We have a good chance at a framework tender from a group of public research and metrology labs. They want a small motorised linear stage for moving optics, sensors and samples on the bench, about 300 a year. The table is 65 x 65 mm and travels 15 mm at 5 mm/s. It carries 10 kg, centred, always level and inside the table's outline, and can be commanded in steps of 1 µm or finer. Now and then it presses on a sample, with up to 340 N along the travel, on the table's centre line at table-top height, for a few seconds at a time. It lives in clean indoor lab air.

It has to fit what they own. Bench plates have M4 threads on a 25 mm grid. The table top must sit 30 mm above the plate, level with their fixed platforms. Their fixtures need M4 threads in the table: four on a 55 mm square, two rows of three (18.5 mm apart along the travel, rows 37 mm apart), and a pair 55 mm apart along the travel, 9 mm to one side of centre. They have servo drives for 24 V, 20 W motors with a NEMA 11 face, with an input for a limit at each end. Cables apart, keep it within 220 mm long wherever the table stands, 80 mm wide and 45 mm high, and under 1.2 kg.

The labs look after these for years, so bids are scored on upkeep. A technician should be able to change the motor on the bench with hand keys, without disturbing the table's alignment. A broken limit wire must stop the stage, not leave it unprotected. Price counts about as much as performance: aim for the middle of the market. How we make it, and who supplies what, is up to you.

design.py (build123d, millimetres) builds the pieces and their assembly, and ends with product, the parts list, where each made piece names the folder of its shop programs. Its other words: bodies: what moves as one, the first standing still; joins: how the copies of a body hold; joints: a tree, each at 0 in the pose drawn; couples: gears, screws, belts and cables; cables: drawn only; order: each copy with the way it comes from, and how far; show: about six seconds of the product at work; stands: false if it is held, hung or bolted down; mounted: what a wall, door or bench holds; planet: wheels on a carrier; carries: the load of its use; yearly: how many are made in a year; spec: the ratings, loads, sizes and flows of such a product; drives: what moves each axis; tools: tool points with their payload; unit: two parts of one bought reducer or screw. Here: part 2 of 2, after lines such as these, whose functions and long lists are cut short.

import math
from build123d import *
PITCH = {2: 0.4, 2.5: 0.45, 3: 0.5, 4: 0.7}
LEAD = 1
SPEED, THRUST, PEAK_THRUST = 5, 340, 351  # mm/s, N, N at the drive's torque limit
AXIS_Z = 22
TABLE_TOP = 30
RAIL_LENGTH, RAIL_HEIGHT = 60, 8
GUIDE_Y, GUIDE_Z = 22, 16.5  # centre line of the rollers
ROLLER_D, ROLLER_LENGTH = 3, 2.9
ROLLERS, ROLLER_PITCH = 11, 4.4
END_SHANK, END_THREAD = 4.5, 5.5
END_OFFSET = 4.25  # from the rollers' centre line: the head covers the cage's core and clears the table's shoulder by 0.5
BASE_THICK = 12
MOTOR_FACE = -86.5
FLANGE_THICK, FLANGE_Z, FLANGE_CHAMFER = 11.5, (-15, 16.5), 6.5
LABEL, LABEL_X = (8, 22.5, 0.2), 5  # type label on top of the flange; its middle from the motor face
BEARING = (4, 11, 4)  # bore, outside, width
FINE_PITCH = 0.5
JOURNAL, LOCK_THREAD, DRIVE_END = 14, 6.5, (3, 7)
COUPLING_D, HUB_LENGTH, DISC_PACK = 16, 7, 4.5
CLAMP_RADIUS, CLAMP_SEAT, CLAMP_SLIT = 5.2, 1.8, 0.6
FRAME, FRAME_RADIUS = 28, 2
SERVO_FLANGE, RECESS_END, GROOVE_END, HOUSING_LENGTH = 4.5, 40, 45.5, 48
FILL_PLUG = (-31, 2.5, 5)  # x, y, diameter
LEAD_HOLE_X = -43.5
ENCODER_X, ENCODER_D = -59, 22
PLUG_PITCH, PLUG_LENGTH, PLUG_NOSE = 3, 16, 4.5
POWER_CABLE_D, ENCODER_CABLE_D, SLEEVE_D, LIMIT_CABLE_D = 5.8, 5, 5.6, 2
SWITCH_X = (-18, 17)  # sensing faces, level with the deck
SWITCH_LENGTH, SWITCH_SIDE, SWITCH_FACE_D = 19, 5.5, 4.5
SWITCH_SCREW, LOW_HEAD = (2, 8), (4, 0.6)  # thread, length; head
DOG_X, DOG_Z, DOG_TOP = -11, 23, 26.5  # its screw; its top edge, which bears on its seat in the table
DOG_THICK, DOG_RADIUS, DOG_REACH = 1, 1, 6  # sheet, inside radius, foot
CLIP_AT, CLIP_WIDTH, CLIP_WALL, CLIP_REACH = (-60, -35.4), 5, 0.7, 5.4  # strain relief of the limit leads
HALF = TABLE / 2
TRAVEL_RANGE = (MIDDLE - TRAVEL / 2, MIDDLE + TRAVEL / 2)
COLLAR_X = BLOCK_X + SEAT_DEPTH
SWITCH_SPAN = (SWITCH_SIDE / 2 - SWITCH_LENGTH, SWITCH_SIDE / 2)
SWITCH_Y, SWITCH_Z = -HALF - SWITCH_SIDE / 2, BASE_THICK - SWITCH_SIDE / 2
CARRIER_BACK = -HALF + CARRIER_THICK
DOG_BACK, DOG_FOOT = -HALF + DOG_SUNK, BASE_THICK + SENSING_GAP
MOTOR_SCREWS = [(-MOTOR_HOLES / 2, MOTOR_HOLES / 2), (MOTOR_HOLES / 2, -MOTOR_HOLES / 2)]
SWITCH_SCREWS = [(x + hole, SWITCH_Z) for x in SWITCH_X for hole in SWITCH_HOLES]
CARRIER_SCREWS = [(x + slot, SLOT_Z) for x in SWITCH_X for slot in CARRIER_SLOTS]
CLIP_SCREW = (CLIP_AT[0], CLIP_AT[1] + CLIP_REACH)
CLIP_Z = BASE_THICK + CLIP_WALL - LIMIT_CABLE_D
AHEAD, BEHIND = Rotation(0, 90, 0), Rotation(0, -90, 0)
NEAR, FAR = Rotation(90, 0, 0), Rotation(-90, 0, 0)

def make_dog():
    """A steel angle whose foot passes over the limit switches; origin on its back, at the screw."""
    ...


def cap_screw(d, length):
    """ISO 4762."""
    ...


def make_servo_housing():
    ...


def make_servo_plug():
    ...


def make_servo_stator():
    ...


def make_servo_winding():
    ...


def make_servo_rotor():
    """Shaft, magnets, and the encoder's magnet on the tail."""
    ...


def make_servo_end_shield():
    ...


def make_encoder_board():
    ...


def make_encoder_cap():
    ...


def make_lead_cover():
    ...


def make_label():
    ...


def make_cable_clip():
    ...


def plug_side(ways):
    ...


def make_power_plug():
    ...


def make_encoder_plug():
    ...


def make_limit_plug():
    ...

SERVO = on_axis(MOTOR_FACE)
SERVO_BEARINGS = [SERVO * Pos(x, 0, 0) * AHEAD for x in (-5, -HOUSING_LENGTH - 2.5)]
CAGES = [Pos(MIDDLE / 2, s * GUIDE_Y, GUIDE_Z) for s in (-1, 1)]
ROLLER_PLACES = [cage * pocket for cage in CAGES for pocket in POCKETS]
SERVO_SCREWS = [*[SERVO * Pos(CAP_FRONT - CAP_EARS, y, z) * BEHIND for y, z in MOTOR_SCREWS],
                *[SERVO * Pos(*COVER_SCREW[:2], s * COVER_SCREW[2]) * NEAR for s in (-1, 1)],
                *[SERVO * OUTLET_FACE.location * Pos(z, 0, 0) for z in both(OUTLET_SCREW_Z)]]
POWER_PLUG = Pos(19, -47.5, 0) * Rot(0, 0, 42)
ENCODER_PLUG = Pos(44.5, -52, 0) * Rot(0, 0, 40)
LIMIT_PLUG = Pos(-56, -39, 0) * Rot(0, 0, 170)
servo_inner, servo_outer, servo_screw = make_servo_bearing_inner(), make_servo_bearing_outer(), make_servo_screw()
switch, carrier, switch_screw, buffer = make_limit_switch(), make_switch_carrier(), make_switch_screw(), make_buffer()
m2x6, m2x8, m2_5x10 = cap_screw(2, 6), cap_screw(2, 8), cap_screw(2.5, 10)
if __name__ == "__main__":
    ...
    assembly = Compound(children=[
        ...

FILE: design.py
        SERVO * make_servo_housing(),  # Servo housing-1
        SERVO * Pos(*FILL_PLUG[:2], FRAME / 2) * make_servo_plug(),  # Servo plug-1
        SERVO * make_servo_stator(),  # Servo stator-1
        SERVO * make_servo_winding(),  # Servo winding-1
        SERVO * make_servo_rotor(),  # Servo rotor-1
        *[place * servo_inner for place in SERVO_BEARINGS],  # Servo bearing inner ring
        *[place * servo_outer for place in SERVO_BEARINGS],  # Servo bearing outer ring
        SERVO * make_servo_end_shield(),  # Servo end shield-1
        SERVO * make_encoder_board(),  # Encoder board-1
        SERVO * make_encoder_cap(),  # Encoder cap-1
        SERVO * make_lead_cover(),  # Lead cover-1
        *[place * servo_screw for place in SERVO_SCREWS],  # Servo screw
        *[SERVO * Pos(-SERVO_FLANGE, y, z) * BEHIND * m2_5x10 for y, z in MOTOR_SCREWS],  # Motor screw
        Pos(DOG_X, DOG_BACK, DOG_Z) * NEAR * make_dog(),  # Dog-1
        Pos(DOG_X, DOG_BACK - DOG_THICK, DOG_Z) * NEAR * cap_screw(2.5, 6),  # Dog screw-1
        *[Pos(x, CARRIER_BACK, 0) * NEAR * carrier for x in SWITCH_X],  # Switch carrier
        *[Pos(x, -HALF, z) * NEAR * m2x6 for x, z in CARRIER_SCREWS],  # Carrier screw
        *[Pos(x, SWITCH_Y, BASE_THICK) * switch for x in SWITCH_X],  # Limit switch
        *[Pos(x, -HALF - SWITCH_SIDE, z) * NEAR * switch_screw for x, z in SWITCH_SCREWS],  # Switch screw
        Pos(*CLIP_AT, BASE_THICK) * make_cable_clip(),  # Cable clip-1
        Pos(*CLIP_SCREW, BASE_THICK + 2 * CLIP_WALL) * m2x6,  # Clip screw-1
        SERVO * Pos(LABEL_X, 0, FLANGE_Z[1]) * make_label(),  # Label-1
        POWER_PLUG * make_power_plug(),  # Power plug-1
        ENCODER_PLUG * make_encoder_plug(),  # Encoder plug-1
        LIMIT_PLUG * make_limit_plug(),  # Limit plug-1
    ])

BLACK_ANODISED = {"material": "aluminium 6061-T6", "finish": "black anodised"}
SERVO_NAME = "servo motor 28 mm 24 V 20 W with encoder"
SCREW_NAME = "ground ball screw 6 x 1 with flange nut"
COUPLING_NAME = "disc coupling 16 mm, clamp hubs 5 and 3"
BEARING_NAME = "angular contact ball bearing 4 x 11 x 4, 30 degrees, of a matched and preloaded DF pair"
CAGE_NAME = "crossed roller cage, acetal, with 11 captive rollers 3 x 2.9"
SWITCH_NAME = "inductive proximity switch 5.5 x 5.5 x 19, flush, 1.6 mm, NPN normally closed, 24 V 10 mA, with lead"


def thread(d, start, end, male=False):
    return {"male": male, "d": d, "pitch": PITCH[d], "from": list(start), "to": list(end)}


CLAMP_THREAD = [thread(2, (CLAMP_RADIUS, -CLAMP_SLIT / 2, HUB_LENGTH / 2), (CLAMP_RADIUS, -6, HUB_LENGTH / 2))]
STUD_THREAD = [thread(2.5, (0, 0, 0), (0, 0, -END_SHANK), male=True)]
RAIL_THREADS = [thread(2.5, (e * RAIL_LENGTH / 2, END_OFFSET, 0), (e * (RAIL_LENGTH / 2 - END_THREAD), END_OFFSET, 0)) for e in (-1, 1)]


def copies(name, first, last=None):
    return [f"{name}-{k}" for k in range(first, (last or first) + 1)]


def black_screw(size):
    return {"bought": size, "finish": "blackened steel"}


def route(d, finish, points, start, end, gripped=()):
    """A cable on the frame through these points, leaving along start and arriving along end; it runs straight between the gripped ones."""
    ways = [start, *[Vector(b) - Vector(a) for a, b in zip(points, points[2:])], end]
    ways = [Vector(gripped[1]) - Vector(gripped[0]) if p in gripped else w for p, w in zip(points, ways)]
    return {"d": d, "finish": finish, "through": [["frame", list(Vector(p)), list(Vector(w).normalized())] for p, w in zip(points, ways)]}


def cores(sheath_end, heading, plug, ways, d, colours):
    """The wires from the end of a sheath into the cavities of its plug."""
    along = (plug * Pos(1, 0, 0)).position - plug.position
    cavities = [(PLUG_PITCH * (j - (ways - 1) / 2), plug_side(ways) / 2 - PLUG_PITCH * (i - (ways - 1) / 2)) for i in range(ways) for j in range(ways)]
    return [route(d, f"{colour} plastic", [sheath_end, (plug * Pos(3, y, z)).position], heading, along) for colour, (y, z) in zip(colours, cavities)]


POWER_RUN = [(-120, -19.5, 22), (-111, -21, 22), (-103, -25.5, 23), (-92, -34, 24.5), (-79, -40.5, 23), (-57, -48.5, 16), (-35, -61, 8),
             (-21, -70.5, 4), (-7.5, -73, 3), (3.5, -67.5, 3), (9, -60.5, 3)]
ENCODER_RUN = [(-145, -19.25, 22), (-139, -24.5, 22), (-130, -29.5, 21), (-114, -34, 18), (-96, -36.5, 15), (-83, -38, 13.5), (-57, -42, 12),
               (-41, -43.5, 10), (-11, -48.5, 8.5), (12, -54, 9), (27, -57, 8), (35, -57.5, 6.5)]
SLEEVE_START = (18, -55.5, 8.7)
IN_CLIP = [(CLIP_AT[0] + s * CLIP_WIDTH / 2, CLIP_AT[1], CLIP_Z) for s in (1, -1)]
LIMIT_STARTS = [[(SWITCH_X[0] + SWITCH_SPAN[0], SWITCH_Y, SWITCH_Z), (-42, -34.4, 9.3), (-50, -34.2, 10)],
                [(SWITCH_X[1] + SWITCH_SPAN[0], SWITCH_Y, SWITCH_Z), (-8, -34.8, 5.3), (-17, -34, 1.4), (-25, -33.8, 1.2), (-34, -33.8, 1.3), (-44, -34.5, 3.2), (-51.5, -36.2, 8.3)]]
LIMIT_LOOP = [*IN_CLIP, (-68.5, -34.8, 14), (-70.5, -32, 21), (-66, -28.5, 27), (-56, -26, 27.5), (-46.5, -29.5, 24), (-43, -35, 18), (-44, -38.2, 11),
              (-48.5, -39.5, 5), (-54, -39.3, 2.7), (-59, -38.5, 2.5)]
INTO_PLUG = (-6, 1, 0)


def limit_lead(start, side):
    """From its switch through the clip and the loop, beside the other lead, into the plug."""
    middle = route(LIMIT_CABLE_D, "black rubber", LIMIT_LOOP, BACK, INTO_PLUG, IN_CLIP)["through"]
    across = [(Vector(Y) - Vector(way) * way[1]).normalized() for _, _, way in middle]
    loop = [tuple(Vector(p) + a * (side * LIMIT_CABLE_D / 2)) for p, a in zip(LIMIT_LOOP, across)]
    return route(LIMIT_CABLE_D, "black rubber", start + loop, BACK, INTO_PLUG, loop[:2])


SERVO_FIXED = ["Servo housing-1", "Servo plug-1", "Servo stator-1", "Servo winding-1", *copies("Servo bearing outer ring", 1, 2), "Servo end shield-1",
               "Encoder board-1", "Encoder cap-1", "Lead cover-1", *copies("Servo screw", 1, len(SERVO_SCREWS))]
SERVO_TURNING = ["Servo rotor-1", *copies("Servo bearing inner ring", 1, 2)]
CAGE_NAMES = ("near cage", "far cage")
ROLLING = [(k + 1, k // ROLLERS, place) for k, place in enumerate(ROLLER_PLACES)]
SHOW = (0, TRAVEL_RANGE[1], TRAVEL_RANGE[0], 0)
COUPLING = ["Screw hub-1", "Disc pack-1", "Motor hub-1"]
X, Y, Z, BACK, FRONT, BELOW = [1, 0, 0], [0, 1, 0], [0, 0, 1], [-1, 0, 0], [0, -1, 0], [0, 0, -1]


def put(names, way, travel):
    return {"put": [names] if isinstance(names, str) else names, "from": way, "travel": travel}


def loaded_cage(k):
    return [f"Cage-{k}", *copies("Roller", (k - 1) * ROLLERS + 1, k * ROLLERS)]


def mounted_switch(k):
    return {"group": f"limit {k}", "steps": [{"put": [f"Switch carrier-{k}"]}, put(f"Limit switch-{k}", FRONT, 5), put(copies("Switch screw", 2 * k - 1, 2 * k), FRONT, 10)]}


product = {
    "name": "Motorized ball screw linear stage, 65 x 65, 15 mm travel",
    "yearly": 300,
    "pieces": {
        "Base": {"folder": "base", **BLACK_ANODISED},
        "Table": {"folder": "table", **BLACK_ANODISED},
        "Motor bracket": {"folder": "motor_bracket", **BLACK_ANODISED},
        "Bearing block": {"folder": "bearing_block", "material": "steel C45", "finish": "blackened steel"},
        "Inner rail": {"folder": "inner_rail", "material": "bearing steel 100Cr6", "finish": "steel", "threads": RAIL_THREADS},
        "Outer rail": {"folder": "outer_rail", "material": "bearing steel 100Cr6", "finish": "steel", "threads": RAIL_THREADS},
        "Dog": {"folder": "dog", "material": "steel DC01", "finish": "blackened steel"},
        "Switch carrier": {"folder": "switch_carrier", "material": "steel DC01", "finish": "blackened steel"},
        "Bearing retainer": {"folder": "bearing_retainer", "material": "free-cutting steel 11SMnPb30", "finish": "blackened steel"},
        "Spacer": {"folder": "spacer", "material": "free-cutting steel 11SMnPb30", "finish": "blackened steel"},
        "Lock nut": {"folder": "lock_nut", "material": "free-cutting steel 11SMnPb30", "finish": "blackened steel"},
        "Cage": {"bought": CAGE_NAME, "material": "acetal (POM)", "finish": "black plastic", "grams": 0.3},
        "Roller": {"bought": CAGE_NAME, "material": "bearing steel 100Cr6", "finish": "steel", "grams": 0.16},
        "End screw": {**black_screw("guideway end screw M2.5 x 4.5, slotted head 6.5"), "material": "steel C45", "grams": 0.5, "threads": STUD_THREAD},
        "Inner rail screw": black_screw("ISO4762 M2.5x10"),
        "Outer rail screw": black_screw("ISO4762 M3x12"),
        "Preload screw": black_screw("ISO4026 M2x2.5"),
        "Nut screw": black_screw("ISO4762 M2x8"),
        "Retainer screw": black_screw("ISO4762 M2x6"),
        "Lock screw": black_screw("ISO4026 M2x2"),
        "Set piece": {"bought": "brass set piece 1.5 x 1", "material": "brass C360", "finish": "brass", "grams": 0.02},
        "Block screw": black_screw("ISO4762 M3x20"),
        "Bracket screw": black_screw("ISO4762 M3x25"),
        "Clamp screw": black_screw("ISO4762 M2x6"),
        "Motor screw": black_screw("ISO4762 M2.5x10"),
        "Switch screw": {**black_screw("ultra-low head screw M2 x 8"), "material": "steel C45", "grams": 0.2,
                         "threads": [thread(SWITCH_SCREW[0], (0, 0, 0), (0, 0, -SWITCH_SCREW[1]), male=True)]},
        "Carrier screw": black_screw("ISO4762 M2x6"),
        "Clip screw": black_screw("ISO4762 M2x6"),
        "Dog screw": {"bought": "ISO4762 M2.5x6", "finish": "stainless steel"},
        "Stop pin": {"bought": "hardened dowel pin ISO 8734 3 m6 x 18", "material": "bearing steel 100Cr6", "finish": "steel", "grams": 1},
        "Buffer": {"bought": "polyurethane buffer 6 x 6.5, 70 Shore D", "material": "TPU", "finish": "black rubber", "grams": 0.2},
        "Ball screw": {"bought": SCREW_NAME, "material": "hardened shaft steel", "finish": "steel", "grams": 11,
                       "threads": [{"male": True, "d": BEARING[0], "pitch": FINE_PITCH, "from": [0, 0, -JOURNAL], "to": [0, 0, -JOURNAL - LOCK_THREAD]}]},
        "Ball nut": {"bought": SCREW_NAME, "material": "bearing steel 100Cr6", "finish": "steel", "grams": 8},
        "Bearing inner ring": {"bought": BEARING_NAME, "material": "bearing steel 100Cr6", "finish": "steel", "grams": 0.7},
        "Bearing outer ring": {"bought": BEARING_NAME, "material": "bearing steel 100Cr6", "finish": "steel", "grams": 1.1},
        "Motor hub": {"bought": COUPLING_NAME, "material": "aluminium 7075-T6", "finish": "aluminium", "grams": 3.3, "threads": CLAMP_THREAD},
        "Screw hub": {"bought": COUPLING_NAME, "material": "aluminium 7075-T6", "finish": "aluminium", "grams": 3.5, "threads": CLAMP_THREAD},
        "Disc pack": {"bought": COUPLING_NAME, "material": "stainless spring steel 301", "finish": "stainless steel", "grams": 3},
        "Servo housing": {"bought": SERVO_NAME, "material": "aluminium 6063-T6", "finish": "aluminium", "grams": 40},
        "Servo plug": {"bought": SERVO_NAME, "material": "stainless steel 304", "finish": "stainless steel", "grams": 0.1},
        "Servo stator": {"bought": SERVO_NAME, "material": "electrical steel M270-35A", "finish": "steel", "grams": 54},
        "Servo winding": {"bought": SERVO_NAME, "material": "copper", "finish": "copper", "grams": 36},
        "Servo rotor": {"bought": SERVO_NAME, "material": "steel C45", "finish": "steel", "grams": 36},
        "Servo bearing inner ring": {"bought": SERVO_NAME, "material": "bearing steel 100Cr6", "finish": "steel", "grams": 1},
        "Servo bearing outer ring": {"bought": SERVO_NAME, "material": "bearing steel 100Cr6", "finish": "steel", "grams": 1.5},
        "Servo end shield": {"bought": SERVO_NAME, "material": "aluminium A380", "finish": "aluminium", "grams": 8},
        "Encoder board": {"bought": SERVO_NAME, "material": "FR4", "finish": "green plastic", "grams": 2},
        "Encoder cap": {"bought": SERVO_NAME, "material": "PBT-GF30", "finish": "#23262d plastic", "grams": 9},
        "Lead cover": {"bought": SERVO_NAME, "material": "PBT-GF30", "finish": "#23262d plastic", "grams": 3},
        "Servo screw": {"bought": SERVO_NAME, "material": "stainless steel 304", "finish": "stainless steel", "grams": 0.1},
        "Limit switch": {"bought": SWITCH_NAME, "material": "PBT-GF30", "finish": "black plastic", "grams": 1.5},
        "Label": {"bought": "self-adhesive aluminium foil label", "material": "aluminium 5052-H32", "finish": "aluminium", "grams": 0.1},
        "Cable clip": {"bought": "P-clip 4 mm, M2 hole", "material": "PA6", "finish": "black plastic", "grams": 0.1},
        "Power plug": {"bought": "plug 4-way 3 mm, 5 A", "material": "PA6", "finish": "white plastic", "grams": 1.5},
        "Encoder plug": {"bought": "plug 9-way 3 mm", "material": "PA6", "finish": "white plastic", "grams": 3},
        "Limit plug": {"bought": "keyed plug 6-way 1.5 mm", "material": "PA6", "finish": "black plastic", "grams": 0.5},
    },
    "bodies": {
        "frame": ["Base-1"],
        "table": ["Table-1", *copies("Outer rail", 1, 2), *copies("Outer rail screw", 1, 6), *copies("Preload screw", 1, 3), *copies("End screw", 3, 4),
                  *copies("End screw", 7, 8), "Stop pin-1", "Ball nut-1", *copies("Nut screw", 1, 4), "Dog-1", "Dog screw-1"],
        "screw": ["Ball screw-1", *copies("Bearing inner ring", 1, 2), "Spacer-1", "Lock nut-1", "Set piece-1", "Lock screw-1", *COUPLING, *copies("Clamp screw", 1, 2), *SERVO_TURNING],
        "near cage": ["Cage-1"],
        "far cage": ["Cage-2"],
        **{f"roller {n}": [f"Roller-{n}"] for n, _, _ in ROLLING},
    },
    "joins": [["Stop pin-1", "Table-1", "press"], ["Screw hub-1", "Ball screw-1", "clamp"], ["Motor hub-1", "Servo rotor-1", "clamp"],
              ["Buffer-1", "Base-1", "press"], ["Buffer-2", "Base-1", "press"], ["Label-1", "Motor bracket-1", "glue"]],
    "joints": [
        # The range is the controller's. The limits trip 0.5 beyond each end without being touched, and the stop pin meets its buffer 1 beyond.
        {"name": "table", "type": "slide", "on": "frame", "moves": "table", "at": [0, 0, GUIDE_Z], "axis": X, "range": list(TRAVEL_RANGE)},
        {"name": "screw", "type": "hinge", "on": "frame", "moves": "screw", "at": [COLLAR_X, 0, AXIS_Z], "axis": X},
        *[{"name": name, "type": "slide", "on": "frame", "moves": name, "at": list(place.position), "axis": X, "range": [end / 2 for end in TRAVEL_RANGE]}
          for name, place in zip(CAGE_NAMES, CAGES)],
        *[{"name": f"roller {n}", "type": "hinge", "on": CAGE_NAMES[side], "moves": f"roller {n}", "at": list(place.position), "axis": list(place.z_axis.direction)}
          for n, side, place in ROLLING],
    ],
    "couples": [
        {"follows": "screw", "drive": "table", "ratio": -360 / LEAD, "between": ["Ball screw-1", "Ball nut-1"], "unit": True},
        # The rollers roll on both rails, so each cage goes half as far as the table.
        # The preload screws press the far row, and their reaction draws the table onto the near one.
        *[{"follows": name, "drive": "table", "ratio": 0.5, "between": [f"Roller-{side * ROLLERS + 6}", f"Outer rail-{side + 1}"], "friction": True, "planet": True}
          for side, name in enumerate(CAGE_NAMES)],
        *[{"follows": f"roller {n}", "drive": "table", "ratio": (1 - 2 * side) * math.degrees(1 / ROLLER_D), "between": [f"Roller-{n}", f"Outer rail-{side + 1}"],
           "friction": True, "planet": True} for n, side, _ in ROLLING],
    ],
    # The drive is delivered with its torque limited to 0.062 N m, of the motor's rated 0.064, which on a 1 mm lead at 90 % gives 351 N at the screw.
    # That limit must stay set: the motor's own peak, three times its rating, would dent the screw.
    # A run into a buffer at full speed squeezes it by 0.3 to 0.6 and gives 390 N: safety 2.0 on the nut (784 N static), 1.7 on a bearing (680 N).
    # The full thrust is for short pushes. The payload asks 2 N of the screw; under a steady 100 N its nut (597 N dynamic) lasts 11,800 h at full speed.
    "drives": [{"joint": "table", "by": ["Servo housing-1", "Servo rotor-1"], "rated": THRUST, "peak": PEAK_THRUST, "speed": SPEED, "brake": False}],
    "tools": [{"on": "Table-1", "at": [0, 0, TABLE_TOP], "payload_kg": 10}],
    "carries": [{"on": ["Table-1"], "newtons": 98}],
    "stands": False,  # it is bolted down, for level use: there is no brake, and the gap behind the table is open
    "mounted": ["Base-1"],
    # All supplies come from the external servo drive, whose emergency stop cuts the motor's power.
    #   Motor: 24 V three-phase, 1.5 A at the torque limit; U, V, W and earth in the power cable, 0.5 mm2, 5 A plug.
    #   Encoder: 4096 counts a turn (0.25 um), 5 V, 0.1 A; supply, ground, data pair and shield in the encoder cable, to the drive's encoder input.
    #   Limits: the drive's current-limited 24 V output, 10 mA a switch; supply, ground and a normally closed line in each lead, through the 6-way plug to the drive's two isolated inhibit inputs.
    "cables": [
        route(POWER_CABLE_D, "black rubber", POWER_RUN, X, (3, 4, 0)),
        *cores(POWER_RUN[-1], (3, 4, 0), POWER_PLUG, 2, 1.7, ("black", "red", "green", "white")),
        *[route(1.2, f"{colour} plastic", [POWER_RUN[0], (-127, -18.5, AXIS_Z + z), (LEAD_HOLE_X + MOTOR_FACE, -end, AXIS_Z + z)], BACK, Y)
          for colour, z, end in (("black", -1.3, 11), ("red", 0, 11), ("white", 1.3, 11), ("green", 2.6, FRAME / 2))],  # to the winding and the housing
        route(3, "grey plastic", [ENCODER_RUN[0], (MOTOR_FACE + ENCODER_X - 2.5, -10, AXIS_Z)], (-1, 1, 0), Y),  # to the encoder's socket
        route(ENCODER_CABLE_D, "black rubber", ENCODER_RUN, (1, -1, 0), (8, 1, -1)),
        route(SLEEVE_D, "dark grey plastic", [SLEEVE_START, *ENCODER_RUN[-2:]], (5, -1, 0), (8, 1, -1)),  # heat-shrink sleeve over the sheath's end
        *cores(ENCODER_RUN[-1], (8, 1, -1), ENCODER_PLUG, 3, 1.1, ("red", "white", "black", "blue", "grey")),
        *[limit_lead(start, side) for start, side in zip(LIMIT_STARTS, (1, -1))],
    ],
    # Preload, end, nut, retainer, lock and dog screws go in with thread locker.
    "order": [
        {"put": ["Base-1"]},
        put(copies("Inner rail", 1, 2), Z, 10),
        put(copies("Inner rail screw", 1, 6), Z, 15),
        put(copies("Buffer", 1, 2), Z, 10),
        {"group": "table", "steps": [
            {"put": ["Table-1"]},
            put("Stop pin-1", Z, 25),  # pressed in now, so that the press force never passes through the rollers
            put(copies("Outer rail", 1, 2), BELOW, 12),
            put(copies("Outer rail screw", 1, 6), Z, 18),
            put(copies("Preload screw", 1, 3), Y, 5)]},  # they and the far rail's screws are tightened once the cages are in
        put("@table", Z, 15),  # on two 0.5 feeler strips under its side walls, which line up the Vs until the cages are in
        put(loaded_cage(1), X, 65),
        put(loaded_cage(2), X, 65),
        put(copies("End screw", 1, 4), BACK, 12),
        put(copies("End screw", 5, 8), X, 8),
        put(["Ball screw-1", "Ball nut-1"], BACK, 35),
        put(copies("Nut screw", 1, 4), BACK, 10),  # tightened now: the nut is piloted, and nothing stands behind it yet
        {"group": "support", "steps": [
            {"put": ["Bearing block-1"]},
            put(["Bearing outer ring-1", "Bearing inner ring-1"], BACK, 14),
            put(["Bearing outer ring-2", "Bearing inner ring-2"], BACK, 10),
            put("Bearing retainer-1", BACK, 6),
            put(copies("Retainer screw", 1, 4), BACK, 8)]},
        put("@support", BACK, 36),
        put("Spacer-1", BACK, 22),
        put("Lock nut-1", BACK, 14),  # against a spanner on the screw's flats, so that no torque passes through the balls
        put("Set piece-1", Z, 5),
        put("Lock screw-1", Z, 4),
        put(copies("Block screw", 1, 2), Z, 26),  # with the table run up to the block, which finds its place sideways on the screw
        put(COUPLING, BACK, 10),
        put("Clamp screw-1", Z, 12),
        put("Clamp screw-2", Y, 12),  # tightened after the servo is in, through the bracket's key hole
        put("Motor bracket-1", BACK, 32),
        put(copies("Bracket screw", 1, 2), Z, 30),
        put(SERVO_FIXED + SERVO_TURNING, BACK, 18),
        {"put": ["Motor screw-1"], "path": [[-11, 0, 0], [0, 0, 8]]},
        {"put": ["Motor screw-2"], "path": [[-11, 0, 0], [0, 8, 0]]},
        put("Dog-1", FRONT, 10),
        put("Dog screw-1", FRONT, 12),
        mounted_switch(1), put("@limit 1", FRONT, 10),
        mounted_switch(2), put("@limit 2", FRONT, 10),
        put(copies("Carrier screw", 1, 4), FRONT, 14),  # each carrier is slid until its switch trips, with the table 0.5 past that end
        put("Cable clip-1", Z, 10),
        put("Clip screw-1", Z, 10),
        put("Label-1", Z, 10),
        put(["Power plug-1", "Encoder plug-1", "Limit plug-1"], FRONT, 20),  # they come crimped on their cables
    ],
    "show": [{"move": {"table": b}, "seconds": abs(b - a) / SPEED, "steady": True} for a, b in zip(SHOW, SHOW[1:])],
    "spec": {"grams": 1200, "volts": 24, "watts": 20, "mates": [["Motor bracket-1", "NEMA 11"]], "loads": [{"joint": "table", "newtons": THRUST}]},
}
